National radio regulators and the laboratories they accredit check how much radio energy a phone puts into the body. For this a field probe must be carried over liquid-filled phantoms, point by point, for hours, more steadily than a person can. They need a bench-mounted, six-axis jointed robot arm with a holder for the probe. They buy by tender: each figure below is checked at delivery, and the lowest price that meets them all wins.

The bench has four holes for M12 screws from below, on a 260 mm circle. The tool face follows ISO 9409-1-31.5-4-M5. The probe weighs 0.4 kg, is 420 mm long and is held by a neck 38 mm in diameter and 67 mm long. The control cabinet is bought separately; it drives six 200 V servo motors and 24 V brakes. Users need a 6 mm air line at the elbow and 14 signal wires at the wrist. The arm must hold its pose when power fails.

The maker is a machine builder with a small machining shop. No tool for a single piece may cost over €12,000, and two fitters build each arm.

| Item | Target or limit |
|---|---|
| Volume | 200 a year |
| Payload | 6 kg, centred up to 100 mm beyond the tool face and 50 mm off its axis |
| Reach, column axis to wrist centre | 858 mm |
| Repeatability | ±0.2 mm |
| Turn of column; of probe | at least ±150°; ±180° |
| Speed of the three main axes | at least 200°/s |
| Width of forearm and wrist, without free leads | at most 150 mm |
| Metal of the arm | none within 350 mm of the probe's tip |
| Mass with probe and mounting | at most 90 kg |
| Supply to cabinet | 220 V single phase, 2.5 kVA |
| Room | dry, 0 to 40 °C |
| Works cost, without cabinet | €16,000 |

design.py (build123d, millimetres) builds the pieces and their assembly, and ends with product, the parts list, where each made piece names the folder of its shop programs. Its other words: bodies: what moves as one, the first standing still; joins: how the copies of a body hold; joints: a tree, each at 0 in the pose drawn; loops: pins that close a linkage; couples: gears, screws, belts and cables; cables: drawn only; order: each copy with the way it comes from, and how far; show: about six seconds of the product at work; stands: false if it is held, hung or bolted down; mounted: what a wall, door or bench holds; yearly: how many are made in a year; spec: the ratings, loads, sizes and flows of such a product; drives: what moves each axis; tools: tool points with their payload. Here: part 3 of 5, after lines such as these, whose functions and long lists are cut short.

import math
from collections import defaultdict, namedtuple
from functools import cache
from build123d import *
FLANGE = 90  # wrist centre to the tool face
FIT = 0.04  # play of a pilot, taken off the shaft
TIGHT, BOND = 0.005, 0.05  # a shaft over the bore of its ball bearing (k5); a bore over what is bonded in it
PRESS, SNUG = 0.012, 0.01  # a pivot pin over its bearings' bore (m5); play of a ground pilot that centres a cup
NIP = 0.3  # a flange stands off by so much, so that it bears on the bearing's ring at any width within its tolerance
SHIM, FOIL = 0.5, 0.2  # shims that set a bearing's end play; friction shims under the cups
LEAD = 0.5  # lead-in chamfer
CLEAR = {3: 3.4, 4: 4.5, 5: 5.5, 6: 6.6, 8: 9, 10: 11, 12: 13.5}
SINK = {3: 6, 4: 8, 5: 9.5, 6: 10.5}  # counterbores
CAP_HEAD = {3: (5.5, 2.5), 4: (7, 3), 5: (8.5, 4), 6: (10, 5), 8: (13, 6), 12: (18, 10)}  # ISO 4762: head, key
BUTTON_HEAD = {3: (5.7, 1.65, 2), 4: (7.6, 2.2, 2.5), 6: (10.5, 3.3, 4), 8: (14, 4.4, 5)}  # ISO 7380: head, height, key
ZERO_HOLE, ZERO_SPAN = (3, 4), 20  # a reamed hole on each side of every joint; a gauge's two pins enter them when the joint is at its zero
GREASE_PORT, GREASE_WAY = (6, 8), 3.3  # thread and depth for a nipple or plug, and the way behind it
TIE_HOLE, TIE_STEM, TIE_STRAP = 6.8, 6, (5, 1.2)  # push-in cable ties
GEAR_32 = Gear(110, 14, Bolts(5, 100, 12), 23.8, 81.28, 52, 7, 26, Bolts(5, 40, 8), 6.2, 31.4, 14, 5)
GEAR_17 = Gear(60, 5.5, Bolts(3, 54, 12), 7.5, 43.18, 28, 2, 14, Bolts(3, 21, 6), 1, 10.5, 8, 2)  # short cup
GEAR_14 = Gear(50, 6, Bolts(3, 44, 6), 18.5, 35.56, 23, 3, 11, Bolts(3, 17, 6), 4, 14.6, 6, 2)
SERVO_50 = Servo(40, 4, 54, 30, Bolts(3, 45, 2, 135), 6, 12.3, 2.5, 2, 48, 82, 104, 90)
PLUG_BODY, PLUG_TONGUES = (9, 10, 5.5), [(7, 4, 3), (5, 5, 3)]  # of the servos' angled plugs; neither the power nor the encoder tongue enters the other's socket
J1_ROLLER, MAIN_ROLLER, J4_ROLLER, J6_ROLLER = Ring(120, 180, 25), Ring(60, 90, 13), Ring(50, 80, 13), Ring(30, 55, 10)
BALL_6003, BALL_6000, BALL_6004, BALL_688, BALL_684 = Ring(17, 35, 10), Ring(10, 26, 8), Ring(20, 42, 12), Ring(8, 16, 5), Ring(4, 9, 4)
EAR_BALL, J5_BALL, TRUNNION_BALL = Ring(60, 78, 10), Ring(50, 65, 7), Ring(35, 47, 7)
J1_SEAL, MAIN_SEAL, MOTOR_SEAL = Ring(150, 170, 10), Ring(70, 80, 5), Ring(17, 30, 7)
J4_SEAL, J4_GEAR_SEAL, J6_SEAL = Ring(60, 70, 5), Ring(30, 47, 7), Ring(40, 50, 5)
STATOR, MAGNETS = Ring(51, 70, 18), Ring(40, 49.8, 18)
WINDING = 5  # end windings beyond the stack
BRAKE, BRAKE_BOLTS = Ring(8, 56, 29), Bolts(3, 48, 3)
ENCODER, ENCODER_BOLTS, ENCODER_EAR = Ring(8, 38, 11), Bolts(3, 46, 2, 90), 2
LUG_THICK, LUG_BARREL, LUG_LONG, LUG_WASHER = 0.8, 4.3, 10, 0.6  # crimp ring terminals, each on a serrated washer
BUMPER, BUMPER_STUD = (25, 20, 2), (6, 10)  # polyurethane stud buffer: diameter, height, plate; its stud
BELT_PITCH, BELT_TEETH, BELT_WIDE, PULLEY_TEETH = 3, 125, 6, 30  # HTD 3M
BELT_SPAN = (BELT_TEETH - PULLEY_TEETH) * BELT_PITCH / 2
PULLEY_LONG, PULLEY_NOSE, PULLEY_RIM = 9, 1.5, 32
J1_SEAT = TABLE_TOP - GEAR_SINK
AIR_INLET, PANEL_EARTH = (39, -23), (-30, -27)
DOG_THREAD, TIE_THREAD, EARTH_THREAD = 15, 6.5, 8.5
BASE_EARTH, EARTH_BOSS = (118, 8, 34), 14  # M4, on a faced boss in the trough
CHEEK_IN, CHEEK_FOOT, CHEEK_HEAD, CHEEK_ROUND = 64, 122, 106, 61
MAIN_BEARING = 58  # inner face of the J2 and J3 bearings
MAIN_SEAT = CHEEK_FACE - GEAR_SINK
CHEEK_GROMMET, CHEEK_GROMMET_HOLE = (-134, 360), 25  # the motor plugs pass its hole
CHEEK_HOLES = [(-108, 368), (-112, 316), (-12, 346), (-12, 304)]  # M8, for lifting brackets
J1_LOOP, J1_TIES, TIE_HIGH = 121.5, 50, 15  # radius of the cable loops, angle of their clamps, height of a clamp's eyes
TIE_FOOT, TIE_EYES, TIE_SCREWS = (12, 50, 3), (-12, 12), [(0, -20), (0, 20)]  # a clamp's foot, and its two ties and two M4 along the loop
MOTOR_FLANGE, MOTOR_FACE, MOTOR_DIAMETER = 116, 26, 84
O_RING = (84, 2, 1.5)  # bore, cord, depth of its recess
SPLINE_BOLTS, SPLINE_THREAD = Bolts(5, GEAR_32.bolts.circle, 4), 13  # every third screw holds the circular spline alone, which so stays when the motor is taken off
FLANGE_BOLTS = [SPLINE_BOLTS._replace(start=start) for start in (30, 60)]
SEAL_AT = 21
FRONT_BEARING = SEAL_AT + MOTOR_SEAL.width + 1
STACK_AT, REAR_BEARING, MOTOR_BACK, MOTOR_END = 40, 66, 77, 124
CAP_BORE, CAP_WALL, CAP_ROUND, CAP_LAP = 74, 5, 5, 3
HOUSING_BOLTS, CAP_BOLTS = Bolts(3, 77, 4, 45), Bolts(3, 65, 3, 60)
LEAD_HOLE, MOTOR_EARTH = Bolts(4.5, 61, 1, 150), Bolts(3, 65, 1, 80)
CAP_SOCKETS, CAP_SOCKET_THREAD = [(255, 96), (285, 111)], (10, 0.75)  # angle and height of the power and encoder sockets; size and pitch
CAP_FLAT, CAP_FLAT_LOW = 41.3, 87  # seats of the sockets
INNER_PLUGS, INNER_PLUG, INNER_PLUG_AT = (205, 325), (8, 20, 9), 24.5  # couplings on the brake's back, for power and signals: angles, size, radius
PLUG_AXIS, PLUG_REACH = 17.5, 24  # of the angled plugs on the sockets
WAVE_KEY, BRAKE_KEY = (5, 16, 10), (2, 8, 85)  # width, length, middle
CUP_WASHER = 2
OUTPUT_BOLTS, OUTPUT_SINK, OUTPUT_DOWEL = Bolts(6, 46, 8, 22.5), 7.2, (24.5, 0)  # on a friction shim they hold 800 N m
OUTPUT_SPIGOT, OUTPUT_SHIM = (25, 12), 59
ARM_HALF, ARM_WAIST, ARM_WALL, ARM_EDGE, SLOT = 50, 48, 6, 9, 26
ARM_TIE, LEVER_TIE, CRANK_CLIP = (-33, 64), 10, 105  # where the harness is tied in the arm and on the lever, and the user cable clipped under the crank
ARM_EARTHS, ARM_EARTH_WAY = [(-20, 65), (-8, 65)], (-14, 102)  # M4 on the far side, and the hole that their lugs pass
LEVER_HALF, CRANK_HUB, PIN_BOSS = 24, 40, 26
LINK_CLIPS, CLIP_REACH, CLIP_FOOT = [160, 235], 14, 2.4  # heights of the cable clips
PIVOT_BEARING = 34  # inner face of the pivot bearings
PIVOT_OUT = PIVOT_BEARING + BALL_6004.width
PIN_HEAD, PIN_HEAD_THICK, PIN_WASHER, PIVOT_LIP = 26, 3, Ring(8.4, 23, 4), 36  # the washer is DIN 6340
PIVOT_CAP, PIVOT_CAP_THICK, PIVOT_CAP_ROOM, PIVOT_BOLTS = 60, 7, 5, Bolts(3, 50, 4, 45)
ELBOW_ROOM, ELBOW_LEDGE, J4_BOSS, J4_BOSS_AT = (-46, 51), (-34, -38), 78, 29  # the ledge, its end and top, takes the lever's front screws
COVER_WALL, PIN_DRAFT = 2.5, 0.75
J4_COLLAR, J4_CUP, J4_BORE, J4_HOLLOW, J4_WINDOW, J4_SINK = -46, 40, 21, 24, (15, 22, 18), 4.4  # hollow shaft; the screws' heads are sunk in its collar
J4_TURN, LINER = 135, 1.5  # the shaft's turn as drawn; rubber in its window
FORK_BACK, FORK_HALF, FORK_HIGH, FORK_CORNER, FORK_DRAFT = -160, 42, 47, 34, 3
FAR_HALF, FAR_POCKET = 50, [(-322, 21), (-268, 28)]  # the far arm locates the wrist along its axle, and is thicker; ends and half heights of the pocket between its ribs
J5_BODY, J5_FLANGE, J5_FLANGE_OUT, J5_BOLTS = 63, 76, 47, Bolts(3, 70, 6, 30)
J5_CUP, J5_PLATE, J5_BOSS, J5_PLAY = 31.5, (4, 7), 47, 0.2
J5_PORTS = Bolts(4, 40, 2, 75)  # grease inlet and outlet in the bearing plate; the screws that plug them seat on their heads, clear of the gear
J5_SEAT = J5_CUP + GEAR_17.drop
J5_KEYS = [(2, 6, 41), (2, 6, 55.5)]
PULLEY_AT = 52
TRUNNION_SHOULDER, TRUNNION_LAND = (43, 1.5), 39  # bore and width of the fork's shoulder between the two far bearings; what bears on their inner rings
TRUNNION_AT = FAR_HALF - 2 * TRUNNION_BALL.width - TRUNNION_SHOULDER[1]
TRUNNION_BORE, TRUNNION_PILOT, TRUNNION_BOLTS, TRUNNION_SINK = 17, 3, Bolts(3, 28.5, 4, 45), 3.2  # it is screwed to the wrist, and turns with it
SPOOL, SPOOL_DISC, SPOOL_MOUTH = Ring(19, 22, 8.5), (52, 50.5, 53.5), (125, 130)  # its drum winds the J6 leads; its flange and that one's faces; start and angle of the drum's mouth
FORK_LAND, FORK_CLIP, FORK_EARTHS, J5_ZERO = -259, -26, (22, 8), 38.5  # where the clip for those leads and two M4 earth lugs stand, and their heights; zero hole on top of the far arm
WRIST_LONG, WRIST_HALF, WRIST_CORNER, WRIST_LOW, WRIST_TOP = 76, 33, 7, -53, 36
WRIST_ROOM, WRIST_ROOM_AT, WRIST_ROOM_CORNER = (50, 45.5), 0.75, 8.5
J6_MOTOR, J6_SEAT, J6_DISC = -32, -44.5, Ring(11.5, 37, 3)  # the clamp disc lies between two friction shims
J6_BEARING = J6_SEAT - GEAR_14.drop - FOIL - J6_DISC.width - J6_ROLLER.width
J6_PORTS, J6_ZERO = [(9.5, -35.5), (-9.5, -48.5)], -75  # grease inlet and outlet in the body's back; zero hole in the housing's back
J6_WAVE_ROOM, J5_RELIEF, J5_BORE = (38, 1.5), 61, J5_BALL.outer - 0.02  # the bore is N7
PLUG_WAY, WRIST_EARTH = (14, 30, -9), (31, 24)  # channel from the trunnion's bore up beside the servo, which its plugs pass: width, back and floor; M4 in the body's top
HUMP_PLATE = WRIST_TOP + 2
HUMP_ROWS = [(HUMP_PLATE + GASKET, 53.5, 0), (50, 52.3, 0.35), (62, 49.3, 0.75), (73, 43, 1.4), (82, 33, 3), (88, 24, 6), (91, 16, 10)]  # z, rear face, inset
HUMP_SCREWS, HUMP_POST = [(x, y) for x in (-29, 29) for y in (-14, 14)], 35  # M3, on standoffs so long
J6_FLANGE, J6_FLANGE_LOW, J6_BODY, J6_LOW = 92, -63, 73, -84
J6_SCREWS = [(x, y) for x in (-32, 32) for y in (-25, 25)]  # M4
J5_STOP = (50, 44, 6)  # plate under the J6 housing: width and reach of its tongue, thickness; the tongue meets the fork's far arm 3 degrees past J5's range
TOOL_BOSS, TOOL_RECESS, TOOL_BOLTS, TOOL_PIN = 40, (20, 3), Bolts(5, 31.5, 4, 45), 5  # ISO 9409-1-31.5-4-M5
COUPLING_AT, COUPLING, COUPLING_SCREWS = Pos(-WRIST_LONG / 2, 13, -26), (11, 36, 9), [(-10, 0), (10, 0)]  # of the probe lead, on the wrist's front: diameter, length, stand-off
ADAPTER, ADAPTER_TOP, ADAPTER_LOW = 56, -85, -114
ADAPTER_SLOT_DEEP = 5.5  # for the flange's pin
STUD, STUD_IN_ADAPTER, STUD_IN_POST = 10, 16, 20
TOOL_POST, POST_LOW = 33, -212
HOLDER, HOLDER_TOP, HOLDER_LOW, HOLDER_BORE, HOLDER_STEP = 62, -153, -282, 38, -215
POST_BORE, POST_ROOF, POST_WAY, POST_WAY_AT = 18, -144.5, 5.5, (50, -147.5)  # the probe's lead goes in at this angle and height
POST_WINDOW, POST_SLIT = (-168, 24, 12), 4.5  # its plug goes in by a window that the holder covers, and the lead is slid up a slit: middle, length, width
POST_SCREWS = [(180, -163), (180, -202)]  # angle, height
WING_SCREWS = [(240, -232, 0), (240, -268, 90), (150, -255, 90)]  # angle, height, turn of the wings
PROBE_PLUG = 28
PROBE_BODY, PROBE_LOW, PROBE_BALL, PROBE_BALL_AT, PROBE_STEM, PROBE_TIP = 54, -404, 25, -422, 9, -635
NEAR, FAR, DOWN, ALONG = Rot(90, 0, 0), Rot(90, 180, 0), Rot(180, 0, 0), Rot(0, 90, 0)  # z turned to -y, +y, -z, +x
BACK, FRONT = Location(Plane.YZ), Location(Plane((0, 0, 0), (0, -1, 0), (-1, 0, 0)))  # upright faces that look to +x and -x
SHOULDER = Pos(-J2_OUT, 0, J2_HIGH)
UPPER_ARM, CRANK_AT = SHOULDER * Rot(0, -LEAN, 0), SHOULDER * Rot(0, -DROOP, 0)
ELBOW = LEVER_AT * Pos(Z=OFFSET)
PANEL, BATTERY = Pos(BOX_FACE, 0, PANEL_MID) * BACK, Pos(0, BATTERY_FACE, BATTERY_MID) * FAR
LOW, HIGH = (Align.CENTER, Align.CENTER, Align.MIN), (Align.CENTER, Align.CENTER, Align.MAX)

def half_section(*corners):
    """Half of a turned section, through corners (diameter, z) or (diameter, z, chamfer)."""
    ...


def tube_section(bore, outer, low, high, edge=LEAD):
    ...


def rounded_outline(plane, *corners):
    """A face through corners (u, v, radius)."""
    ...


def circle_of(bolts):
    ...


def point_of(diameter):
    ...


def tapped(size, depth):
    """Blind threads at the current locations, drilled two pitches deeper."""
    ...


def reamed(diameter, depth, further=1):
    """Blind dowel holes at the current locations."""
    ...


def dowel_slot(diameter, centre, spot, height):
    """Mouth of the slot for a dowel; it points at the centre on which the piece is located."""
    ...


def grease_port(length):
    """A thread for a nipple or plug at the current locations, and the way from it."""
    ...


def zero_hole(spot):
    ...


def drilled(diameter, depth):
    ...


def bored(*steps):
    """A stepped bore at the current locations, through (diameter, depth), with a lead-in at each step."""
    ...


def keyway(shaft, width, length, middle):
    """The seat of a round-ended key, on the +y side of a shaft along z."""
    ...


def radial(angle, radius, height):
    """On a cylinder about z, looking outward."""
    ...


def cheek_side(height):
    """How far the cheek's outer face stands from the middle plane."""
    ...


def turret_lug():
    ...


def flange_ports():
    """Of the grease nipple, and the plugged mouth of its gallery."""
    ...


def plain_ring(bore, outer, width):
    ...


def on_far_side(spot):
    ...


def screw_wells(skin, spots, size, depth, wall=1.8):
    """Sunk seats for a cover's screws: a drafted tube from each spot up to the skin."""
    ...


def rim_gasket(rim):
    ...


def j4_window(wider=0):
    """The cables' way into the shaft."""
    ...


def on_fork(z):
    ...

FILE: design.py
def make_j5_housing():
    """Its journal slides in the near bearing (g5), which so floats: the far pair locates the wrist along its axle."""
    low, body, cup, journal = WRIST_HALF - J5_BALL.width, WRIST_HALF + 1, 45, J5_BALL.bore - SNUG
    with BuildPart() as housing:
        revolve(half_section((cup, low), (journal, low, LEAD), (journal, body), (J5_BODY - FIT, body, LEAD), (J5_BODY - FIT, FORK_HALF), (J5_FLANGE, FORK_HALF), (J5_FLANGE, J5_FLANGE_OUT, LEAD),
                             (GEAR_17.outer, J5_FLANGE_OUT, LEAD), (GEAR_17.outer, J5_SEAT), (cup, J5_SEAT)), Axis.Z)
        with Locations((0, 0, J5_SEAT)), circle_of(GEAR_17.bolts):
            drilled(3, J5_SEAT - body)
        with Locations((0, 0, J5_FLANGE_OUT)):
            with circle_of(J5_BOLTS):
                drilled(CLEAR[3], J5_FLANGE_OUT - FORK_HALF)
            with Locations((-J5_BOLTS.circle / 2, 0)):  # for the screw in the cover's nose
                drilled(3, J5_FLANGE_OUT - FORK_HALF)
    return housing.part


def make_j5_bearing_plate():
    rim, boss = J5_PLATE
    with BuildPart() as plate:
        revolve(half_section((46, 0), (GEAR_17.outer - FIT, 0, LEAD), (GEAR_17.outer - FIT, rim), (J5_BOSS, rim), (J5_BOSS, boss, LEAD), (14, boss), (14, 1 + BALL_688.width), (BALL_688.outer, 1 + BALL_688.width), (BALL_688.outer, 1, LEAD), (46, 1)), Axis.Z)
        with Locations((0, 0, rim)), circle_of(GEAR_17.bolts):
            drilled(CLEAR[3], rim)
        with circle_of(J5_PORTS):
            Hole(J5_PORTS.size / 2)
    return plate.part


def make_j5_input_shaft():
    tip, seat, end, d = J5_CUP + 2, J5_SEAT - 1.5, PULLEY_AT + PULLEY_LONG, GEAR_17.shaft - FIT / 2
    with BuildPart() as shaft:
        revolve(half_section((0, tip - BALL_684.width), (BALL_684.bore - FIT / 4, tip - BALL_684.width, 0.3), (BALL_684.bore - FIT / 4, tip + J5_PLAY), (5.4, tip + J5_PLAY), (5.4, seat - 2), (11, seat - 2), (11, seat), (d, seat), (d, end, LEAD), (0, end)), Axis.Z)
        for key in J5_KEYS:
            keyway(GEAR_17.shaft, *key)
    return shaft.part


def spool_mouth():
    """A sector of the drum, whose cut ends are left round."""
    (start, angle), (disc, _, over) = SPOOL_MOUTH, SPOOL_DISC
    with BuildSketch(Plane.XY.offset(over)) as mouth:
        Polygon((0, 0), *[Vector(0.4 * disc, 0).rotate(Axis.Z, start + k * angle / 4) for k in range(5)], align=None)
        with PolarLocations((SPOOL.bore + SPOOL.outer) / 4, 2, start, 2 * angle):
            Circle((SPOOL.outer - SPOOL.bore) / 4 + 0.1, mode=Mode.SUBTRACT)
    return mouth.sketch


def make_trunnion():
    (disc, under, over), low, pilot, journal = SPOOL_DISC, TRUNNION_AT - TRUNNION_PILOT + NIP, TRUNNION_BALL.bore - FIT / 2, TRUNNION_BALL.bore + TIGHT
    with BuildPart() as trunnion:
        revolve(half_section((TRUNNION_BORE, low, LEAD), (pilot, low, LEAD), (pilot, TRUNNION_AT), (journal, TRUNNION_AT + LEAD), (journal, FAR_HALF), (TRUNNION_LAND, FAR_HALF), (TRUNNION_LAND, under), (disc, under), (disc, over, LEAD),
                             (SPOOL.outer, over), (SPOOL.outer, over + SPOOL.width, 0.3), (SPOOL.bore, over + SPOOL.width, 0.3), (SPOOL.bore, over), (TRUNNION_BORE, over - 2)), Axis.Z)
        extrude(spool_mouth(), amount=SPOOL.width, mode=Mode.SUBTRACT)
        with Locations((0, 0, over)), circle_of(TRUNNION_BOLTS):
            CounterBoreHole(CLEAR[3] / 2, SINK[3] / 2, TRUNNION_SINK, over - low)
    return trunnion.part


# ================================================================ wrist, J6 and probe holder
def wrist_outline():
    with BuildSketch(Plane.XY.offset(WRIST_LOW)) as outline:
        RectangleRounded(WRIST_LONG, 2 * WRIST_HALF, WRIST_CORNER)
    return outline.sketch


def wrist_pocket():
    with BuildSketch(Plane.XY.offset(J6_MOTOR)) as pocket:
        with Locations((0, WRIST_ROOM_AT)):
            RectangleRounded(*WRIST_ROOM, WRIST_ROOM_CORNER)
    return pocket.sketch


def plug_way():
    wide, back, floor = PLUG_WAY
    return rounded_outline(Plane.XY.offset(floor), (-wide / 2, 0, 0), (wide / 2, 0, 0), (wide / 2, back, 5.2), (-wide / 2, back, 5.2))


def wrist_lug():
    return Pos(*WRIST_EARTH, WRIST_TOP) * Rot(Z=175)


def j6_ports():
    return [Pos(WRIST_LONG / 2, y, z) * BACK for y, z in J6_PORTS]


def wrist_zero():
    return Pos(-WRIST_LONG / 2, J5_ZERO - ZERO_SPAN) * FRONT


def make_wrist_body():
    spigot, spline, seat = J6_BEARING + J6_ROLLER.width, J6_SEAT + GEAR_14.width, WRIST_HALF - J5_BALL.width
    with BuildPart() as body:
        extrude(wrist_outline(), amount=WRIST_TOP - WRIST_LOW)
        revolve(half_section((0, spigot), (J6_ROLLER.outer - FIT, spigot, LEAD), (J6_ROLLER.outer - FIT, WRIST_LOW), (0, WRIST_LOW)), Axis.Z)  # presses the J6 bearing's outer ring
        with Locations(FAR * Pos(Z=WRIST_HALF)):
            Cylinder(TRUNNION_LAND / 2, TRUNNION_AT - WRIST_HALF, align=LOW)
        for room in (wrist_pocket(), plug_way()):
            extrude(room, amount=WRIST_TOP - J6_MOTOR, dir=(0, 0, 1), mode=Mode.SUBTRACT)
        with Locations(Pos(Z=spigot) * DOWN):
            bored((GEAR_14.outer, spline - spigot), (J6_WAVE_ROOM[0], spline + J6_WAVE_ROOM[1] - spigot), (SERVO_50.pilot, J6_MOTOR - spigot))
        with Locations((0, 0, J6_MOTOR)):
            for bolts in (GEAR_14.bolts, SERVO_50.bolts):
                with circle_of(bolts):
                    drilled(bolts.size, J6_MOTOR - spline)
        with Locations(Pos(Z=WRIST_LOW) * DOWN), Locations(*J6_SCREWS):
            tapped(4, 12)
        with Locations((0, 0, WRIST_TOP)), Locations(*HUMP_SCREWS):
            tapped(3, 8)
        with BuildPart(mode=Mode.PRIVATE) as recess:  # seat of the near bearing, round the boss of the J5 cup
            revolve(half_section((0, J5_CUP + 3), (0, J5_CUP - 4), (8, J5_CUP - 4), (8, J5_CUP - 2), (BALL_684.outer, J5_CUP - 2), (BALL_684.outer, J5_CUP + 1.5), (GEAR_17.bore - FIT, J5_CUP + 1.5), (GEAR_17.bore - FIT, J5_CUP - FOIL),
                                 (GEAR_17.boss, J5_CUP - FOIL), (GEAR_17.boss, seat - 1), (J5_RELIEF, seat - 1), (J5_RELIEF, seat), (J5_BORE, seat), (J5_BORE, J5_CUP + 3)), Axis.Z)
        with Locations(NEAR):
            add(recess.part, mode=Mode.SUBTRACT)
            with Locations((0, 0, J5_CUP - FOIL)), circle_of(GEAR_17.cup_bolts):
                drilled(3, 10)
        with Locations(FAR * Pos(Z=TRUNNION_AT)):
            bored((TRUNNION_BALL.bore, TRUNNION_PILOT), (TRUNNION_BORE, WRIST_HALF / 2))
            with circle_of(TRUNNION_BOLTS):
                drilled(3, WRIST_HALF / 2)
        with Locations(wrist_lug()):
            tapped(4, EARTH_THREAD)
        with Locations(*j6_ports()):
            grease_port(WRIST_LONG / 2 - 10)
        zero_hole(wrist_zero())
        with Locations(COUPLING_AT * FRONT), Locations(*COUPLING_SCREWS):
            tapped(3, 7)
    return body.part


def hump_section(z, rear, inset, wall=0):
    x0, x1, y = inset + wall - WRIST_LONG / 2, rear - wall, WRIST_HALF - inset - wall
    return rounded_outline(Plane.XY.offset(z), *[(u, v, WRIST_CORNER + inset / 2 - wall) for u, v in ((x0, -y), (x1, -y), (x1, y), (x0, y))])


def wrist_cover_seats():
    return [Pos(x, y, HUMP_PLATE + HUMP_POST) for x, y in HUMP_SCREWS]

def make_wrist_cover():
    low, high = HUMP_ROWS[0][0], HUMP_ROWS[-1][0]

    def body(wall):
        shares = [((z - low) / (high - low)) ** 3 for z, _, _ in HUMP_ROWS]  # toward the top, the wall is measured along z
        return loft([hump_section(z - wall * share, rear, inset, wall * (1 - 0.6 * share ** 2)) for (z, rear, inset), share in zip(HUMP_ROWS, shares)], mode=Mode.PRIVATE)

    with BuildPart() as cover:
        add(body(0))
        add(body(COVER_WALL), mode=Mode.SUBTRACT)
        screw_wells(body(1), wrist_cover_seats(), 3, high - HUMP_PLATE - HUMP_POST)
    return cover.part


def make_wrist_cover_plate():
    with BuildPart() as plate:
        extrude(hump_section(0, *HUMP_ROWS[0][1:]), amount=HUMP_PLATE - WRIST_TOP, dir=(0, 0, 1))
        extrude(wrist_pocket(), amount=WRIST_TOP - J6_MOTOR, mode=Mode.SUBTRACT)
        with BuildSketch():  # for the leads and the earth lug
            with Locations(((WRIST_EARTH[0] - PLUG_WAY[0] / 2) / 2, WRIST_EARTH[1])):
                SlotCenterToCenter(WRIST_EARTH[0] + PLUG_WAY[0] / 2, 9.5)
        extrude(amount=HUMP_PLATE - WRIST_TOP, mode=Mode.SUBTRACT)
        with Locations(*HUMP_SCREWS):
            Hole(CLEAR[3] / 2)
    return plate.part


def make_wrist_gasket():
    return rim_gasket(hump_section(0, *HUMP_ROWS[0][1:]))


def make_j6_housing():
    with BuildPart() as housing:
        revolve(half_section((J6_SEAL.outer, J6_LOW, LEAD), (J6_BODY, J6_LOW, 3), (J6_BODY, J6_FLANGE_LOW), (J6_FLANGE, J6_FLANGE_LOW, 1), (J6_FLANGE, WRIST_LOW - NIP, LEAD), (J6_ROLLER.outer, WRIST_LOW - NIP, LEAD),
                             (J6_ROLLER.outer, J6_BEARING), (J6_SEAL.outer, J6_BEARING)), Axis.Z)
        with Locations(*[(0, s * (WRIST_HALF + 10), WRIST_LOW) for s in (-1, 1)]):  # flats, to pass between the fork's arms
            Box(J6_FLANGE, 20, WRIST_LOW - J6_LOW, align=HIGH, mode=Mode.SUBTRACT)
        with Locations((0, 0, WRIST_LOW)), Locations(*J6_SCREWS):
            drilled(CLEAR[4], WRIST_LOW - J6_FLANGE_LOW)
        zero_hole(radial(0, J6_BODY / 2, J6_ZERO))
    return housing.part


def make_j5_stop_plate():
    """Open on the near side; its tongue reaches under the fork's far arm."""
    wide, reach, thick = J5_STOP
    with BuildPart() as plate:
        with BuildSketch(Plane.XY.offset(J6_FLANGE_LOW)):
            Circle(J6_FLANGE / 2 - 1)
            with Locations((0, 1.5)):
                Rectangle(J6_FLANGE, 2 * WRIST_HALF - 3, mode=Mode.INTERSECT)
            with Locations((0, reach / 2)):
                Rectangle(wide, reach)
            with Locations(*J6_SCREWS):
                Circle(CLEAR[4] / 2, mode=Mode.SUBTRACT)
        extrude(amount=-thick)
        with BuildSketch(Plane.XY.offset(J6_FLANGE_LOW)):  # room for the J6 housing's body
            Circle(J6_BODY / 2 + 0.25)
            Rectangle(J6_FLANGE, 2 * WRIST_HALF + 0.5, mode=Mode.INTERSECT)
        extrude(amount=-thick, mode=Mode.SUBTRACT)
    return plate.part


def make_tool_flange():
    top = J6_BEARING + J6_ROLLER.width - FOIL
    with BuildPart() as flange:
        revolve(half_section((0, TOOL_RECESS[1] - FLANGE), (TOOL_RECESS[0], TOOL_RECESS[1] - FLANGE), (TOOL_RECESS[0], -FLANGE, LEAD), (TOOL_BOSS - FIT / 2, -FLANGE, LEAD), (TOOL_BOSS - FIT / 2, J6_BEARING - SHIM, LEAD),
                             (J6_ROLLER.bore - FIT / 2, J6_BEARING - SHIM), (J6_ROLLER.bore - FIT / 2, top, LEAD), (GEAR_14.bore - SNUG, top), (GEAR_14.bore - SNUG, top + 6, LEAD), (0, top + 6)), Axis.Z)
        with Locations((0, 0, top)), circle_of(GEAR_14.cup_bolts):
            tapped(3, 7)
        with Locations(Pos(Z=-FLANGE) * DOWN):
            with circle_of(TOOL_BOLTS):
                tapped(5, 8)
            with Locations((TOOL_BOLTS.circle / 2, 0)):
                reamed(TOOL_PIN, 7)
    return flange.part


def make_j6_clamp_disc():
    with BuildPart() as disc:
        with BuildSketch():
            Circle(J6_DISC.outer / 2)
            Circle(J6_DISC.bore / 2, mode=Mode.SUBTRACT)
            with circle_of(GEAR_14.cup_bolts):
                Circle(3.2 / 2, mode=Mode.SUBTRACT)
        extrude(amount=J6_DISC.width)
    return disc.part


def adapter_slot():
    return dowel_slot(TOOL_PIN, (0, 0), (TOOL_BOLTS.circle / 2, 0), -FLANGE)


def make_tool_adapter():
    with BuildPart() as adapter:
        revolve(half_section((0, ADAPTER_LOW), (ADAPTER, ADAPTER_LOW, 2), (ADAPTER, ADAPTER_TOP, LEAD), (TOOL_BOSS, ADAPTER_TOP, LEAD), (TOOL_BOSS, -FLANGE), (0, -FLANGE)), Axis.Z)
        with Locations(Pos(Z=ADAPTER_LOW) * DOWN):
            tapped(STUD, STUD_IN_ADAPTER + 1)
            with circle_of(TOOL_BOLTS):
                CounterBoreHole(CLEAR[5] / 2, SINK[5] / 2, 10.5, -FLANGE - ADAPTER_LOW)
        extrude(adapter_slot(), amount=-ADAPTER_SLOT_DEEP, mode=Mode.SUBTRACT)
        zero_hole(radial(0, ADAPTER / 2, J6_ZERO - ZERO_SPAN))
    return adapter.part


def post_way(turn=POST_WAY_AT[0]):
    return radial(turn, TOOL_POST / 2, POST_WAY_AT[1])


def make_tool_post():
    middle, long, wide = POST_WINDOW
    with BuildPart() as post:
        revolve(half_section((0, POST_ROOF + point_of(POST_BORE)), (POST_BORE, POST_ROOF), (POST_BORE, POST_LOW), (TOOL_POST - 0.1, POST_LOW, 1), (TOOL_POST - 0.1, ADAPTER_LOW, LEAD), (0, ADAPTER_LOW)), Axis.Z)
        with Locations((0, 0, ADAPTER_LOW)):
            tapped(STUD, STUD_IN_POST + 1)
        with Locations(post_way(0)):
            drilled(POST_WAY, TOOL_POST / 2)
        with BuildSketch(Plane.YZ):
            with Locations((0, middle)):
                SlotOverall(long, wide, rotation=90)
            with Locations((0, (middle + POST_WAY_AT[1]) / 2)):
                Rectangle(POST_SLIT, POST_WAY_AT[1] - middle)
        extrude(amount=TOOL_POST, mode=Mode.SUBTRACT)
    return post.part


def make_probe_holder():
    with BuildPart() as holder:
        revolve(half_section((HOLDER_BORE, HOLDER_LOW, 1), (HOLDER, HOLDER_LOW, 2), (HOLDER, HOLDER_TOP, 2), (TOOL_POST, HOLDER_TOP, 1), (TOOL_POST, POST_LOW), (24, POST_LOW), (24, HOLDER_STEP), (HOLDER_BORE, HOLDER_STEP)), Axis.Z)
        with Locations(*[radial(angle, HOLDER / 2, height) for angle, height, *_ in POST_SCREWS + WING_SCREWS]):
            drilled(6, (HOLDER - TOOL_POST) / 2 + 1)
    return holder.part


# ================================================================ bought parts
def make_cap_screw(size, length):
    head, key = CAP_HEAD[size]
    with BuildPart() as screw:
        revolve(half_section((0, -length), (size, -length, 0.12 * size), (size, 0), (head, 0), (head, size, 0.1 * size), (0, size)), Axis.Z)
        with BuildSketch(Plane.XY.offset(size)):
            RegularPolygon(key / 2, 6, major_radius=False)
        extrude(amount=-0.55 * size, mode=Mode.SUBTRACT)
    return screw.part


def make_button_screw(size, length):
    head, high, key = BUTTON_HEAD[size]
    with BuildPart() as screw:
        revolve(half_section((0, -length), (size, -length, 0.12 * size), (size, 0), (head, 0), (head, 0.15 * high), (0.91 * head, 0.4 * high), (0.55 * head, high), (0, high)), Axis.Z)
        with BuildSketch(Plane.XY.offset(high)):
            RegularPolygon(key / 2, 6, major_radius=False)
        extrude(amount=-0.6 * high, mode=Mode.SUBTRACT)
    return screw.part


def make_rod(diameter, low, high):
    """Dowel, stud or set screw."""
    with BuildPart() as rod:
        revolve(half_section((0, low), (diameter, low, 0.1 * diameter), (diameter, high, 0.1 * diameter), (0, high)), Axis.Z)
    return rod.part


def make_washer(bore, outer, thick):
    with BuildPart() as washer:
        Cylinder(outer / 2, thick, align=LOW)
        Hole(bore / 2)
    return washer.part


def make_nut(size, flats, high):
    with BuildPart() as nut:
        with BuildSketch():
            RegularPolygon(flats / 2, 6, major_radius=False)
            Circle(size / 2, mode=Mode.SUBTRACT)
        extrude(amount=high)
    return nut.part


def make_key(width, length):
    with BuildPart() as key:
        with BuildSketch():
            SlotOverall(length, width, rotation=90)
        extrude(amount=width)
    return key.part


def make_o_ring(bore, cord):
    with BuildPart() as ring:
        Torus((bore + cord) / 2, cord / 2)
    return ring.part


def ball_track(ring):
    return ring.bore + 0.32 * (ring.outer - ring.bore), 0.2 * ring.width, ring.width / 2


def make_ball_inner(ring):
    land, half, middle = ball_track(ring)
    with BuildPart() as inner:
        revolve(half_section((ring.bore, 0, 0.2), (land, 0), (land, middle - half), (land - half, middle), (land, middle + half), (land, ring.width), (ring.bore, ring.width, 0.2)), Axis.Z)
    return inner.part


def make_ball_outer(ring):
    """The outer ring and its shields; the row of balls is one ridge."""
    land, half, middle = ball_track(ring)
    shield, race = land + 0.5, ring.outer - 0.28 * (ring.outer - ring.bore)
    with BuildPart() as outer:
        revolve(half_section((shield, 0.4), (race, 0.4), (race, 0), (ring.outer, 0, 0.3), (ring.outer, ring.width, 0.3), (race, ring.width), (race, ring.width - 0.4), (shield, ring.width - 0.4),
                             (shield, middle + half + 0.4), (land - half + 0.1, middle), (shield, middle - half - 0.4)), Axis.Z)
    return outer.part


def roller_track(ring):
    return (ring.bore + ring.outer) / 2 - 0.8, 0.27 * ring.width, ring.width / 2


def make_roller_outer(ring):
    pitch, half, middle = roller_track(ring)
    with BuildPart() as outer:
        revolve(half_section((pitch + 0.5, 0), (ring.outer, 0, 0.6), (ring.outer, ring.width, 0.6), (pitch + 0.5, ring.width), (pitch + 0.5, middle + half), (pitch + 0.5 + 2 * half, middle), (pitch + 0.5, middle - half)), Axis.Z)
    return outer.part


def make_roller_inner(ring):
    """The inner ring; its row of crossed rollers is one ridge."""
    pitch, half, middle = roller_track(ring)
    with BuildPart() as inner:
        revolve(half_section((ring.bore, 0, 0.6), (pitch - 0.5, 0), (pitch - 0.5, middle - half), (pitch, middle - half), (pitch + 2 * half, middle), (pitch, middle + half), (pitch - 0.5, middle + half), (pitch - 0.5, ring.width), (ring.bore, ring.width, 0.6)), Axis.Z)
    return inner.part


def make_lip_seal(ring):
    """Air side on z = 0."""
    shape = [(0.93, 0), (1, 0.1), (1, 0.9), (0.93, 1), (0.76, 1), (0.72, 0.28), (0.36, 0.28), (0.42, 0.8), (0.3, 0.95), (0, 0.72), (0.2, 0.28), (0.22, 0)]
    with BuildPart() as seal:
        revolve(half_section(*[(ring.bore + a * (ring.outer - ring.bore), b * ring.width) for a, b in shape]), Axis.Z)
    return seal.part


def make_circular_spline(gear):
    with BuildPart() as spline:
        revolve(half_section((1.002 * gear.pitch, 0), (gear.outer, 0, 0.6), (gear.outer, gear.width, 0.6), (1.002 * gear.pitch, gear.width)), Axis.Z)  # its fine teeth are a smooth face
        with circle_of(gear.bolts):
            Hole(gear.bolts.size / 2 + 0.25)
    return spline.part


def make_flexspline(gear):
    d, t, low = 0.993 * gear.pitch, 0.012 * gear.pitch, -gear.drop
    with BuildPart() as cup:
        revolve(half_section((gear.bore, low, 0.25), (gear.boss, low), (gear.boss, low + t / 2), (d - 8 * t, low + t / 2), (d - t, low + 4 * t), (d - t, -t), (d, 0), (d, gear.width), (d - 3 * t, gear.width), (d - 3 * t, low + 4.5 * t),
                             (d - 9 * t, low + 1.5 * t), (gear.boss, low + 1.5 * t), (gear.boss, low + gear.boss_high), (gear.bore, low + gear.boss_high)), Axis.Z)
        with circle_of(gear.cup_bolts):
            Hole(gear.cup_bolts.size / 2 + 0.25)
    return cup.part


def hub_bore(shaft, key):
    """A keyed bore along z."""
    with BuildSketch() as bore:
        Circle(shaft / 2)
        Rectangle(key, shaft / 2 + 0.46 * key, align=(Align.CENTER, Align.MIN))
    extrude(bore.sketch, amount=40, both=True, mode=Mode.SUBTRACT)


def make_wave_generator(gear, low=0):
    ball, track, top = 0.07 * gear.pitch, 0.82 * gear.pitch, gear.width - 0.3
    with BuildPart() as plug:
        revolve(half_section((0, 0), (0.95 * gear.pitch, 0), (0.95 * gear.pitch, top), (track + 0.8 * ball, top), (track + 0.8 * ball, gear.width / 2), (track - 0.8 * ball, gear.width / 2), (track - 0.8 * ball, top), (0, top)), Axis.Z)
        with Locations((0, 0, low)):
            Cylinder(gear.hub / 2, gear.width + gear.stand - low, align=LOW)
        with Locations((0, 0, gear.width / 2)), PolarLocations(track / 2, 23):
            Sphere(ball / 2)
        hub_bore(gear.shaft, gear.key)
    return plug.part


def stator_slots():
    return PolarLocations((STATOR.bore + STATOR.outer) / 4 - 0.75, 18)


def make_stator(longer):
    with BuildPart() as stack:
        revolve(tube_section(STATOR.bore, STATOR.outer, 0, STATOR.width + longer, 0.3), Axis.Z)
        with stator_slots():
            Box(5, 6, STATOR.width + longer, align=LOW, mode=Mode.SUBTRACT)
    return stack.part


def make_windings(longer):
    high = STATOR.width + longer
    with BuildPart() as windings:
        with BuildSketch():
            with stator_slots():
                Rectangle(5, 6)
        extrude(amount=high)
        for low in (-WINDING, high):
            revolve(tube_section(STATOR.bore + 1.5, STATOR.outer - 4.5, low, low + WINDING), Axis.Z)
    return windings.part


def make_magnets(longer):
    return plain_ring(MAGNETS.bore, MAGNETS.outer, MAGNETS.width + longer)


def make_brake_body():
    """Steel flange, spacer sleeves, armature and coil."""
    with BuildPart() as brake:
        for low, high in ((0, 3), (8.3, BRAKE.width)):
            revolve(tube_section(15, BRAKE.outer, low, high), Axis.Z)
        with circle_of(BRAKE_BOLTS):
            Cylinder(2.75, BRAKE.width, align=LOW)
            Hole(1.6)
        with Locations((0, 0, BRAKE.width)), circle_of(ENCODER_BOLTS):
            drilled(3, 6)
    return brake.part


def make_brake_disc():
    with BuildPart() as disc:
        revolve(half_section((0, 3.15), (40, 3.15), (40, 8.15), (14, 8.15), (14, 13), (0, 13)), Axis.Z)
        hub_bore(BRAKE.bore, BRAKE_KEY[0])
    return disc.part


def make_encoder_body():
    with BuildPart() as encoder:
        with BuildSketch():
            SlotOverall(ENCODER_BOLTS.circle + 7, 7, rotation=ENCODER_BOLTS.start)
            with circle_of(ENCODER_BOLTS):
                Circle(1.6, mode=Mode.SUBTRACT)
        extrude(amount=ENCODER_EAR)
        Cylinder(ENCODER.outer / 2, ENCODER.width, align=LOW)
        Cylinder(16, 8.5, align=LOW, mode=Mode.SUBTRACT)
    return encoder.part


def make_encoder_disc():
    with BuildPart() as disc:
        revolve(half_section((ENCODER.bore, 1), (13, 1), (13, 7), (30, 7), (30, 8), (ENCODER.bore, 8)), Axis.Z)
    return disc.part


def servo_length(servo, low, high, bore):
    """A length of a servo's square body, fluted for its screws."""
    with BuildSketch(Plane.XY.offset(low)) as section:
        Rectangle(servo.square, servo.square)
        Circle(servo.corner / 2, mode=Mode.INTERSECT)
        Circle(bore / 2, mode=Mode.SUBTRACT)
        with PolarLocations(servo.bolts.circle / 2, 4, 45):
            if low:
                with Locations((5, 0)):
                    SlotCenterToCenter(10, CAP_HEAD[servo.bolts.size][0] + 1.5, mode=Mode.SUBTRACT)
        if not low:
            with circle_of(servo.bolts):
                Circle(CLEAR[servo.bolts.size] / 2, mode=Mode.SUBTRACT)
    extrude(section.sketch, amount=high - low)


def servo_sockets(servo):
    """Of the power and brake lead, and of the encoder lead."""
    return [radial(servo.side, servo.square / 2, servo.brake + along) * Pos(X=across) for across, along in ((-5.5, -5.5), (5.5, 6))]


def make_servo_stator(servo):
    with BuildPart() as case:
        servo_length(servo, 0, servo.flange, servo.shaft + 3)
        servo_length(servo, servo.flange, servo.stator, servo.square / 2 + 0.6)
        revolve(tube_section(servo.shaft + 3, servo.pilot - FIT, -2, 0, 0.3), Axis.Z)
    return case.part


def make_servo_brake(servo):
    with BuildPart() as brake:
        servo_length(servo, servo.stator, servo.stator + 6, servo.shaft + 3)
        servo_length(servo, servo.stator + 6, servo.stator + 10, servo.square * 0.6 + 0.6)
        servo_length(servo, servo.stator + 10, servo.brake, servo.shaft + 3)
        with Locations(servo_sockets(servo)[0]):
            Box(*PLUG_TONGUES[0], align=HIGH, mode=Mode.SUBTRACT)
    return brake.part


def make_servo_encoder(servo):
    with BuildPart() as encoder:
        revolve(half_section((servo.square * 0.7, servo.brake), (servo.square - 3, servo.brake), (servo.square - 3, servo.length, 2), (0, servo.length), (0, servo.length - 5), (servo.square * 0.7, servo.length - 5)), Axis.Z)
        with Locations(servo_sockets(servo)[1]):
            Box(*PLUG_BODY, align=HIGH)
            Box(*PLUG_TONGUES[1], align=HIGH, mode=Mode.SUBTRACT)
    return encoder.part


def make_servo_rotor(servo):
    """Keyed shaft with its magnets, brake disc and code disc."""
    d, disc = servo.shaft + 2.5, servo.square * 0.6
    steps = [(servo.shaft - FIT / 2, -servo.reach), (d, -servo.shoulder), (servo.square / 2, servo.flange + 3), (d, servo.stator - 3), (disc, servo.stator + 6.2), (d, servo.stator + 9.8), (disc, servo.brake + 6), (0, servo.brake + 7)]
    with BuildPart() as rotor:
        revolve(half_section((0, -servo.reach), *[corner for (diameter, low), (_, high) in zip(steps, steps[1:]) for corner in ((diameter, low), (diameter, high))], (0, steps[-1][1])), Axis.Z)
        with Locations((0, 0, -(servo.reach + servo.shoulder) / 2 - 0.5)):
            Box(servo.key, servo.shaft / 2 + 0.4 * servo.key, servo.reach - servo.shoulder - 3, align=(Align.CENTER, Align.MIN, Align.CENTER))  # DIN 6885 key, h9: its flanks bear in the hub's keyway
        with Locations(Pos(Z=-servo.reach) * DOWN):
            drilled(3, 8)
    return rotor.part


def make_pulley(key, flanges):
    radius = PULLEY_TEETH * BELT_PITCH / (2 * math.pi) - 0.381
    with BuildPart() as pulley:
        with BuildSketch(Plane.XY.offset(1)):
            Circle(radius)
            with PolarLocations(radius, PULLEY_TEETH, 180 / PULLEY_TEETH + 90):
                Rectangle(2.56, 2.1, mode=Mode.SUBTRACT)
        extrude(amount=PULLEY_LONG - flanges)
        with Locations(*[(0, 0, 0), (0, 0, PULLEY_LONG - 1)][:flanges]):
            Cylinder(PULLEY_RIM / 2, 1, align=LOW)
        Cylinder(GEAR_17.hub / 2, PULLEY_NOSE, align=HIGH)
        hub_bore(GEAR_17.shaft, key)
        with Locations(radial(270, radius + 1, PULLEY_LONG / 2)):
            drilled(3, radius - 2)
    return pulley.part


def make_belt():
    radius = PULLEY_TEETH * BELT_PITCH / (2 * math.pi)

    def spot(s, out):  # s along the pitch line, clockwise from the top of the first pulley
        lap, s = divmod(s, BELT_SPAN + math.pi * radius)
        turn = max(s - BELT_SPAN, 0) / radius
        x, y = min(s, BELT_SPAN) + (radius + out) * math.sin(turn), (radius + out) * math.cos(turn)
        return (BELT_SPAN - x, -y) if lap % 2 else (x, y)

    with BuildPart() as belt:
        with BuildSketch():
            with Locations((BELT_SPAN / 2, 0)):
                SlotCenterToCenter(BELT_SPAN, 2 * (radius + 0.8))
            Polygon(*[spot((k + 0.5) * BELT_PITCH + u, out) for k in range(BELT_TEETH) for u, out in ((-1, -0.36), (-0.5, -1.5), (0.5, -1.5), (1, -0.36))][::-1], align=None, mode=Mode.SUBTRACT)
        extrude(amount=BELT_WIDE / 2, both=True)
    return belt.part


def make_socket(shell):
    with BuildPart() as socket:
        with BuildSketch():
            RectangleRounded(shell.square, shell.square, 3)
            with GridLocations(shell.screws, shell.screws, 2, 2):
                Circle(1.6, mode=Mode.SUBTRACT)
        extrude(amount=2)
        revolve(half_section((0, -12), (shell.thread, -12, 1), (shell.thread, 18, 1), (shell.thread - 5, 18), (shell.thread - 5, 8), (0, 8)), Axis.Z)
    return socket.part


def make_plug(shell):
    insert, neck, clamp, boot = shell.thread - 5.2, 0.7 * shell.plug, 0.8 * shell.plug, shell.long - 20
    with BuildPart() as plug:
        revolve(half_section((0, 8), (insert, 8), (insert, 18), (shell.thread, 18), (shell.thread, 6), (shell.plug, 6, 1), (shell.plug, 26, 1), (neck, 26), (neck, boot - 12), (clamp, boot - 10), (clamp, boot, 1),
                             (shell.cable + 5, boot), (shell.cable + 2, shell.long), (0, shell.long)), Axis.Z)
    return plug.part


def make_motor_socket():
    with BuildPart() as socket:
        revolve(half_section((0, -CAP_WALL), (CAP_SOCKET_THREAD[0], -CAP_WALL, 0.6), (CAP_SOCKET_THREAD[0], 0), (14, 0), (14, 2.5), (12, 2.5), (12, 10, 0.6), (0, 10)), Axis.Z)
    return socket.part


def make_motor_plug():
    with BuildPart() as plug:
        revolve(half_section((0, 10), (12, 10), (12, 3), (15, 3, 0.6), (15, 11.5, 0.6), (13, 11.5), (13, PLUG_AXIS + 6.5, 2), (0, PLUG_AXIS + 6.5)), Axis.Z)
        with Locations(Pos(Z=PLUG_AXIS) * ALONG):
            Cone(5.5, 4.5, PLUG_REACH, align=LOW)
    return plug.part


def make_servo_plug(tongue):
    with BuildPart() as plug:
        Box(*PLUG_BODY, align=LOW)
        Box(tongue[0] + FIT, *tongue[1:], align=HIGH)  # grips in its socket
    return plug.part


def make_inner_coupling(latch):
    """Plug and socket, mated; the latch is so wide."""
    with BuildPart() as coupling:
        Box(*INNER_PLUG[:2], INNER_PLUG[2] - 1, align=LOW)
        Box(latch, INNER_PLUG[1] / 2, INNER_PLUG[2], align=LOW)
    return coupling.part


def make_grease_nipple():
    """DIN 71412 A."""
    with BuildPart() as nipple:
        revolve(half_section((0, -5.5), (6, -5.5, 0.6), (6, 3), (4.9, 4.4), (4.9, 5.8), (6.5, 6.8), (6.5, 7.9), (3.2, 10.5), (0, 10.5)), Axis.Z)
        with BuildSketch():
            RegularPolygon(7 / 2, 6, major_radius=False)
        extrude(amount=3)
    return nipple.part


def make_grease_plug():
    with BuildPart() as plug:
        add(make_rod(GREASE_PORT[0], -GREASE_PORT[0], 0))
        with BuildSketch():
            RegularPolygon(3 / 2, 6, major_radius=False)
        extrude(amount=-3, mode=Mode.SUBTRACT)
    return plug.part


def make_bumper_plate():
    with BuildPart() as plate:
        Cylinder(BUMPER[0] / 2, BUMPER[2], align=LOW)
        add(make_rod(BUMPER_STUD[0], -BUMPER_STUD[1], 1))
    return plate.part


def make_bumper():
    with BuildPart() as bumper:
        revolve(half_section((0, BUMPER[2]), (BUMPER[0], BUMPER[2]), (BUMPER[0], BUMPER[1], 1.5), (0, BUMPER[1])), Axis.Z)
    return bumper.part


def make_output_shim():
    with BuildPart() as shim:
        with BuildSketch():
            Circle(OUTPUT_SHIM / 2)
            Circle(OUTPUT_SPIGOT[0] / 2 + 0.15, mode=Mode.SUBTRACT)
            with circle_of(OUTPUT_BOLTS):
                Circle(CLEAR[6] / 2, mode=Mode.SUBTRACT)
            with Locations(OUTPUT_DOWEL):
                Circle(CLEAR[5] / 2, mode=Mode.SUBTRACT)
        extrude(amount=FOIL)
    return shim.part


def make_window_liner():
    """Edge trim with a lip over the shaft's outside."""
    low, high = J4_COLLAR, J4_BOSS_AT
    with BuildPart() as liner:
        for wider, bore in ((0, J4_BORE - 1), (LINER, J4_GEAR_SEAL.bore)):
            with BuildPart():
                extrude(j4_window(wider), amount=-J4_GEAR_SEAL.bore)
                revolve(tube_section(bore, J4_GEAR_SEAL.bore + 2, low, high, 0.2), Axis.Z, mode=Mode.INTERSECT)
        extrude(j4_window(-LINER), amount=-J4_GEAR_SEAL.bore, mode=Mode.SUBTRACT)
    return liner.part


def make_air_union():
    with BuildPart() as union:
        with BuildSketch():
            RegularPolygon(14 / 2, 6, major_radius=False)
        extrude(amount=5)
        revolve(half_section((0, -14), (12, -14, 0.6), (12, 10, 1), (0, 10)), Axis.Z)
        Hole(3)
    return union.part


def make_grommet(bore, hole, deep, flange=4):
    """For a thick wall: two barbs grip the hole."""
    barbs = [corner for z in (-deep, -deep / 2) for corner in ((hole, z), (hole + 0.6, z + 0.3 * deep), (hole, z + 0.3 * deep))]
    with BuildPart() as grommet:
        revolve(half_section((bore, -deep), *barbs, *[(hole, 0)] * (flange > 0), (hole + flange, 0), (hole + flange, 2.5, 0.5), (bore, 2.5)), Axis.Z)
    return grommet.part


def make_ring_terminal(size):
    """Its barrel lies along x."""
    with BuildPart() as terminal:
        with BuildSketch():
            Circle(size)
            Rectangle(2 * size, 3, align=(Align.MIN, Align.CENTER))
            Circle(size / 2 + 0.15, mode=Mode.SUBTRACT)
        extrude(amount=LUG_THICK)
        with Locations(Pos(2 * size - 1, 0, LUG_BARREL / 2) * ALONG):
            Cylinder(LUG_BARREL / 2, LUG_LONG, align=LOW)
    return terminal.part


def make_cable_clip(bore):
    with BuildPart() as clip:
        with BuildSketch(Plane.XZ):
            with Locations((CLIP_REACH, bore / 2 + 1.2)):
                Circle(bore / 2 + 1.2)
            with Locations((-5, 0)):
                Rectangle(CLIP_REACH + 3, CLIP_FOOT, align=(Align.MIN, Align.MIN))
            with Locations((CLIP_REACH, bore / 2 + 1.2)):
                Circle(bore / 2, mode=Mode.SUBTRACT)
        extrude(amount=5, both=True)
        Hole(CLEAR[4] / 2)
    return clip.part


def make_harness_clamp(bore):
    """A saddle for two screws, with its two ties; their eyes lie along y."""
    wide, strap = TIE_STRAP
    with BuildPart() as clamp:
        with BuildSketch():
            RectangleRounded(*TIE_FOOT[:2], 3)
            with Locations(*TIE_SCREWS):
                Circle(CLEAR[4] / 2, mode=Mode.SUBTRACT)
        extrude(amount=TIE_FOOT[2])
        with BuildSketch(*[Plane.XZ.offset(y) for y in TIE_EYES]):
            Rectangle(TIE_FOOT[0], TIE_HIGH, align=(Align.CENTER, Align.MIN))
            with Locations((0, TIE_HIGH)):
                Circle(bore / 2 + strap)
                Circle(bore / 2, mode=Mode.SUBTRACT)
        extrude(amount=wide / 2, both=True)
    return clamp.part


def make_push_tie(bore, high):
    """Its eye lies so high, along x; the ribs of its stem are a plain face."""
    wide, strap = TIE_STRAP
    with BuildPart() as tie:
        revolve(half_section((0, -TIE_STEM), (TIE_HOLE + FIT, -TIE_STEM, 1), (TIE_HOLE + FIT, 0), (10, 0), (10, 1), (wide, high - bore / 2), (0, high - bore / 2)), Axis.Z)
        with Locations(Pos(Z=high) * ALONG):
            Cylinder(bore / 2 + strap, wide)
            Hole(bore / 2)
    return tie.part


def make_cover_standoff(size, length):
    with BuildPart() as standoff:
        with BuildSketch():
            RegularPolygon(CAP_HEAD[size][0] / 2, 6, major_radius=False)
        extrude(amount=length)
        Cylinder(size / 2, 2 * size, align=HIGH)
        with Locations((0, 0, length)):
            drilled(size, 3 * size)
    return standoff.part


def make_coupling_clip():
    diameter, _, stand = COUPLING
    with BuildPart() as clip:
        with BuildSketch():
            RectangleRounded(28, 10, 2)
            with Locations(*COUPLING_SCREWS):
                Circle(1.6, mode=Mode.SUBTRACT)
        extrude(amount=2)
        with BuildSketch(Plane.XZ):
            Rectangle(8, stand, align=(Align.CENTER, Align.MIN))
            with Locations((0, stand)):
                Circle(diameter / 2 + 1.4)
                Circle((diameter - FIT) / 2, mode=Mode.SUBTRACT)
                Rectangle(0.7 * diameter, diameter, align=(Align.CENTER, Align.MIN), mode=Mode.SUBTRACT)
        extrude(amount=5, both=True)
    return clip.part


def make_wing_screw():
    with BuildPart() as screw:
        revolve(half_section((0, -16), (6, -16, 0.6), (6, 0), (13, 0), (11, 8), (0, 8)), Axis.Z)
        for s in (-1, 1):
            extrude(rounded_outline(Plane.XZ, (3 * s, 1, 0), (8 * s, 1, 2), (17.5 * s, 9, 5), (14 * s, 18.5, 4), (3 * s, 8, 0)), amount=1.65, both=True)
    return screw.part


def make_probe_body():
    with BuildPart() as body:
        revolve(half_section((PROBE_STEM, PROBE_LOW), (PROBE_BODY, PROBE_LOW, 2), (PROBE_BODY, HOLDER_LOW - 0.5), (HOLDER_BORE - 0.1, HOLDER_LOW - 0.5), (HOLDER_BORE - 0.1, HOLDER_STEP, 0.5), (0, HOLDER_STEP), (0, PROBE_BALL_AT + 40), (PROBE_STEM, PROBE_BALL_AT + 40)), Axis.Z)
    return body.part


def make_probe_plug():
    with BuildPart() as plug:
        revolve(half_section((0, 0), (10, 0), (10, PROBE_PLUG - 8), (5, PROBE_PLUG), (0, PROBE_PLUG)), Axis.Z)
    return plug.part


def make_probe_stem():
    with BuildPart() as stem:
        revolve(half_section((0, PROBE_TIP), (PROBE_STEM, PROBE_TIP, 2), (PROBE_STEM, PROBE_BALL_AT + 40), (0, PROBE_BALL_AT + 40)), Axis.Z)
    return stem.part


def make_probe_ball():
    with BuildPart() as ball:
        with Locations((0, 0, PROBE_BALL_AT)):
            Sphere(PROBE_BALL / 2)
            Hole(PROBE_STEM / 2, PROBE_BALL)
    return ball.part


# ================================================================ where each copy goes, in the order of assembly
places, bodies, joins = defaultdict(list), defaultdict(list), []
AXIS_Y, LEADS = [0, -1, 0], ("Motor", "Encoder")


def xyz(vector):
    return [round(v, 4) for v in vector]


def way_of(frame, direction=(0, 0, 1)):
    return xyz((frame * Pos(direction)).position - frame.position)


def put(piece, body, *spots, way=(0, 0, 1), travel=None):
    """A step that brings copies of a piece to a body, from a direction in their own frame."""
    names = [f"{piece}-{len(places[piece]) + k + 1}" for k in range(len(spots))]
    places[piece] += spots
    bodies[body] += names
    length = piece.rpartition("x")[2]  # of a screw, dowel or key
    return {"put": names, "from": way_of(spots[0], way), "travel": travel or (int(length) + 5 if length.isdigit() else 60)}


def under(piece, body, *spots, travel=None):
    return put(piece, body, *spots, way=(0, 0, -1), travel=travel)


def swung(step, frame, *moves):
    """A step whose copy comes in by several straight moves, given from its place outward."""
    return {"put": step["put"], "path": [way_of(frame, move) for move in moves]}


def unit(*steps):
    return {**steps[0], "put": [name for step in steps for name in step["put"]]}


def held(step, by, how, which=0):
    """Records the join of one of a step's copies with another copy."""
    joins.append([step["put"][which], by, how])
    return step


def last(piece):
    return f"{piece}-{len(places[piece])}"


def group(name, steps, frame, way=(0, 0, 1), travel=130):
    return [{"group": name, "steps": steps}, {"put": ["@" + name], "from": way_of(frame, way), "travel": travel}]


def around(frame, bolts, z=0, flip=Location()):
    return [frame * Rot(Z=bolts.start + 360 * k / bolts.count) * Pos(bolts.circle / 2, 0, z) * flip for k in range(bolts.count)]


def at(frame, spots, z=0, flip=Location()):
    return [frame * Pos(u, v, z) * flip for u, v in spots]


def bearing(name, inner, outer, frame, way=(0, 0, 1)):
    return unit(put(name + " inner ring", inner, frame, way=way), put(name + " outer ring", outer, frame, way=way))


def key_on(frame, shaft, width, middle):
    return frame * Pos(0, shaft / 2 - 0.6 * width, middle) * FAR


def cap_sockets(frame, longer):
    return [frame * radial(angle, CAP_FLAT, height + longer) for angle, height in CAP_SOCKETS]


def inner_couplings(frame, longer):
    return [frame * Rot(Z=angle) * Pos(INNER_PLUG_AT, 0, MOTOR_BACK + longer + BRAKE.width) for angle in INNER_PLUGS]


def motor_earth(frame, longer):
    return around(frame, MOTOR_EARTH, MOTOR_BACK + longer, Rot(Z=102))[0]


def earth_steps(size, body, spot, length=8, travel=None):
    """A lug on a bare spot, over a washer that bites."""
    return [put(piece, body, spot * Pos(Z=z), travel=travel)
            for piece, z in ((f"Serrated washer M{size}", 0), (f"Earth terminal M{size}", LUG_WASHER), (f"Button screw M{size}x{length}", LUG_WASHER + LUG_THICK))]


def grease_plugs(body, *spots):
    return [put("Grease plug", body, spot * Pos(Z=-LEAD), travel=15) for spot in spots]


def cup_steps(cup, gear, washer, screw, body, frame):
    boss = gear.boss_high - gear.drop
    return [put(cup, body, frame), put(washer, body, frame * Pos(Z=boss)), put(screw, body, *around(frame, gear.cup_bolts, boss + CUP_WASHER))]

def main_gear(axis, frame, fixed, output_frame, output, longer=0):
    """The size 32 gear set and its motor. frame lies on the circular spline's seat; output_frame turns with the cup."""
    rotor, long, back = axis + " rotor", "J2 " if longer else "", MOTOR_BACK + longer
    own = lambda piece: (long + piece.lower()) if longer else piece
    ratio, floor, (inlet, gallery) = "J2 " if longer else "Main ", GEAR_32.width + O_RING[2], flange_ports()
    housing = [put(own("Motor housing"), fixed, frame),
               held(unit(under(own("Stator"), fixed, frame * Pos(Z=STACK_AT)), under(own("Windings"), fixed, frame * Pos(Z=STACK_AT))), last(own("Motor housing")), "glue")]
    shaft = [put(own("Motor shaft"), rotor, frame),
             held(under(own("Magnets"), rotor, frame * Pos(Z=STACK_AT)), last(own("Motor shaft")), "glue"),
             held(bearing("Bearing 6000", rotor, fixed, frame * Pos(Z=REAR_BEARING + longer)), last(own("Motor shaft")), "press"),
             held(bearing("Bearing 6003", rotor, fixed, frame * Pos(Z=FRONT_BEARING), (0, 0, -1)), last(own("Motor shaft")), "press")]
    cap = [put("Motor cap", fixed, frame * Pos(Z=longer)), *[put(kind + " socket", fixed, socket) for kind, socket in zip(LEADS, cap_sockets(frame, longer))]]
    motor = [put("Motor flange", fixed, frame),
             put("Grease nipple", fixed, frame * inlet), put("Set screw M4x4", fixed, frame * gallery),
             held(under("Motor seal", fixed, frame * Pos(Z=SEAL_AT + MOTOR_SEAL.width) * DOWN), last("Motor flange"), "press"),
             *group(axis + " motor shaft", shaft, frame),
             put("Motor shim", fixed, frame * Pos(Z=REAR_BEARING + longer + BALL_6000.width)),
             *group(axis + " motor housing", housing, frame),
             put("Sealing washer", fixed, *around(frame, HOUSING_BOLTS, floor + 4.5, DOWN)),
             put("Screw M3x16", fixed, *around(frame, HOUSING_BOLTS, floor + 3.5, DOWN)),
             *earth_steps(3, fixed, motor_earth(frame, longer)),
             put("Key 2x8", rotor, key_on(frame, BRAKE.bore, BRAKE_KEY[0], BRAKE_KEY[2] + longer)),
             unit(put("Brake", fixed, frame * Pos(Z=back)), put("Brake disc", rotor, frame * Pos(Z=back))),
             put("Screw M3x35", fixed, *around(frame, BRAKE_BOLTS, back + BRAKE.width)),
             held(unit(put("Encoder disc", rotor, frame * Pos(Z=back + BRAKE.width)), put("Encoder", fixed, frame * Pos(Z=back + BRAKE.width))), last(own("Motor shaft")), "glue"),
             put("Screw M3x6", fixed, *around(frame, ENCODER_BOLTS, back + BRAKE.width + ENCODER_EAR)),
             *group(axis + " motor cap", cap, frame),
             *[held(put(kind + " coupling", fixed, spot), last("Brake"), "glue") for kind, spot in zip(LEADS, inner_couplings(frame, longer))],
             put("Motor lid", fixed, frame * Pos(Z=longer)),
             put("Screw M3x50", fixed, *around(frame, CAP_BOLTS, MOTOR_END + longer - 3)),
             held(put("Lid plug", fixed, frame * Pos(Z=MOTOR_END + longer)), last("Motor lid"), "press"),
             swung(put("Key 5x16", rotor, key_on(frame, GEAR_32.shaft, WAVE_KEY[0], WAVE_KEY[2])), frame, (0, 4, 0), (0, 0, -30)),
             under(ratio + "wave generator", rotor, frame),
             put("Washer M5", rotor, frame * DOWN),
             put("Screw M5x12", rotor, frame * Pos(Z=-1.5) * DOWN),
             under("O-ring", fixed, frame * Pos(Z=GEAR_32.width + O_RING[2] / 2))]
    return [put("Friction shim 32", output, output_frame * Pos(Z=-GEAR_32.drop - FOIL)),
            *cup_steps(ratio + "flexspline", GEAR_32, "Cup washer", "Screw M5x20", output, output_frame),
            put(ratio + "circular spline", fixed, frame),
            put("Screw M5x25", fixed, *around(frame, SPLINE_BOLTS, GEAR_32.width)),
            *group(axis + " motor", motor, frame),
            put("Screw M5x30", fixed, *[spot for bolts in FLANGE_BOLTS for spot in around(frame, bolts, MOTOR_FACE - 5)], travel=160)]


def cheek_joint(axis, side, link_frame, link, face, screw, longer=0):
    """Seal and output shaft in one cheek, then its gear and motor. The shaft comes with its bearing, and is bolted face to face to the link."""
    fixed, turning = SHOULDER * side, link_frame * side
    seat = turning * Pos(Z=MAIN_SEAT)
    shaft = [put(axis + " output shaft", link, seat),
             held(bearing("Main bearing", link, "turret", fixed * Pos(Z=MAIN_BEARING)), axis + " output shaft-1", "press"),
             put("Output nut", link, turning * Pos(Z=MAIN_BEARING + MAIN_ROLLER.width)),
             held(under("Dowel 5x12", link, turning * Pos(*OUTPUT_DOWEL, face + FOIL - 6)), axis + " output shaft-1", "press"),
             under("Output shim", link, turning * Pos(Z=face))]
    return [held(put("Main seal", "turret", fixed * Pos(Z=MAIN_BEARING - MAIN_SEAL.width - 0.5)), "Turret-1", "press"),
            *group(axis + " output", shaft, fixed),
            put(screw, link, *around(seat, OUTPUT_BOLTS, -GEAR_32.drop - OUTPUT_SINK)),
            put("Main shim", "turret", fixed * Pos(Z=MAIN_BEARING + MAIN_ROLLER.width)),
            put("Bearing sleeve", "turret", fixed * Pos(Z=MAIN_BEARING + MAIN_ROLLER.width + SHIM)),
            *main_gear(axis, fixed * Pos(Z=MAIN_SEAT), "turret", seat, link, longer)]


def pin_end(body, face):
    return [put("Washer M8", body, face), put("Button screw M8x16", body, face * Pos(Z=PIN_WASHER.width))]


def pivot_pin(piece, body, ring, frame):
    """Bearing and spacer are pressed on a pin, up to its head."""
    return [put(piece, body, frame * Pos(Z=PIVOT_OUT)),
            held(bearing("Bearing 6004", body, ring, frame * Pos(Z=PIVOT_BEARING), (0, 0, -1)), last(piece), "press"),
            held(under("Pivot spacer", body, frame * Pos(Z=LEVER_HALF)), last(piece), "press")]


def bumper(body, spot):
    return unit(put("Bumper plate", body, spot, travel=20), put("Bumper", body, spot))


def pivot_cap(body, frame):
    return [put("Pivot shim", body, frame * Pos(Z=PIVOT_OUT)), put("Pivot cap", body, frame * Pos(Z=ARM_HALF)), put("Screw M3x10", body, *around(frame, PIVOT_BOLTS, ARM_HALF + PIVOT_CAP_THICK - 3))]


def servo(name, axis, fixed, frame):
    return unit(*[put(f"{name} {part}", body, frame) for part, body in (("stator", fixed), ("brake", fixed), ("encoder", fixed), ("rotor", axis + " rotor"))])


def wave_end(rotor, frame):
    return [put("Washer M3", rotor, frame * DOWN), put("Screw M3x8", rotor, frame * Pos(Z=-1) * DOWN)]


def pulley(piece, body, frame):
    return [put(piece, body, frame * Pos(Z=PULLEY_AT)), put("Set screw M3x6", body, frame * radial(270, GEAR_17.shaft / 2 - FIT / 4 + 6, PULLEY_AT + PULLEY_LONG / 2))]


def on_cheek(side, spot):
    return Pos(spot[0], 0, spot[1]) * side * Pos(Z=cheek_side(spot[1] - CHEEK_GROMMET_HOLE / 2 - 2) + 0.05)


ORIGIN = Location()
J1_GEAR, SOCKET_KINDS = Pos(Z=J1_SEAT) * Rot(Z=120), (("Socket", "Plug"), ("Signal socket", "Signal plug"), ("User socket", "User plug"))
BASE_LUG, PANEL_LUG = Pos(BASE_EARTH) * Rot(Z=-90), PANEL * Pos(*PANEL_EARTH) * DOWN
TURRET_LUG, ARM_LUGS, FORK_LUGS = turret_lug(), [UPPER_ARM * on_far_side(spot) * Rot(Z=90) for spot in ARM_EARTHS], [ELBOW * on_fork(z) * Rot(Z=180) for z in FORK_EARTHS]
CHEEK_TIE = Pos(CHEEK_HOLES[1][0], CHEEK_IN, CHEEK_HOLES[1][1]) * NEAR * Rot(Z=160)  # in the back of a lifting hole
HOLLOW_TIE = UPPER_ARM * Pos(ARM_TIE[0], SLOT - 1, ARM_TIE[1]) * NEAR * Rot(Z=90)
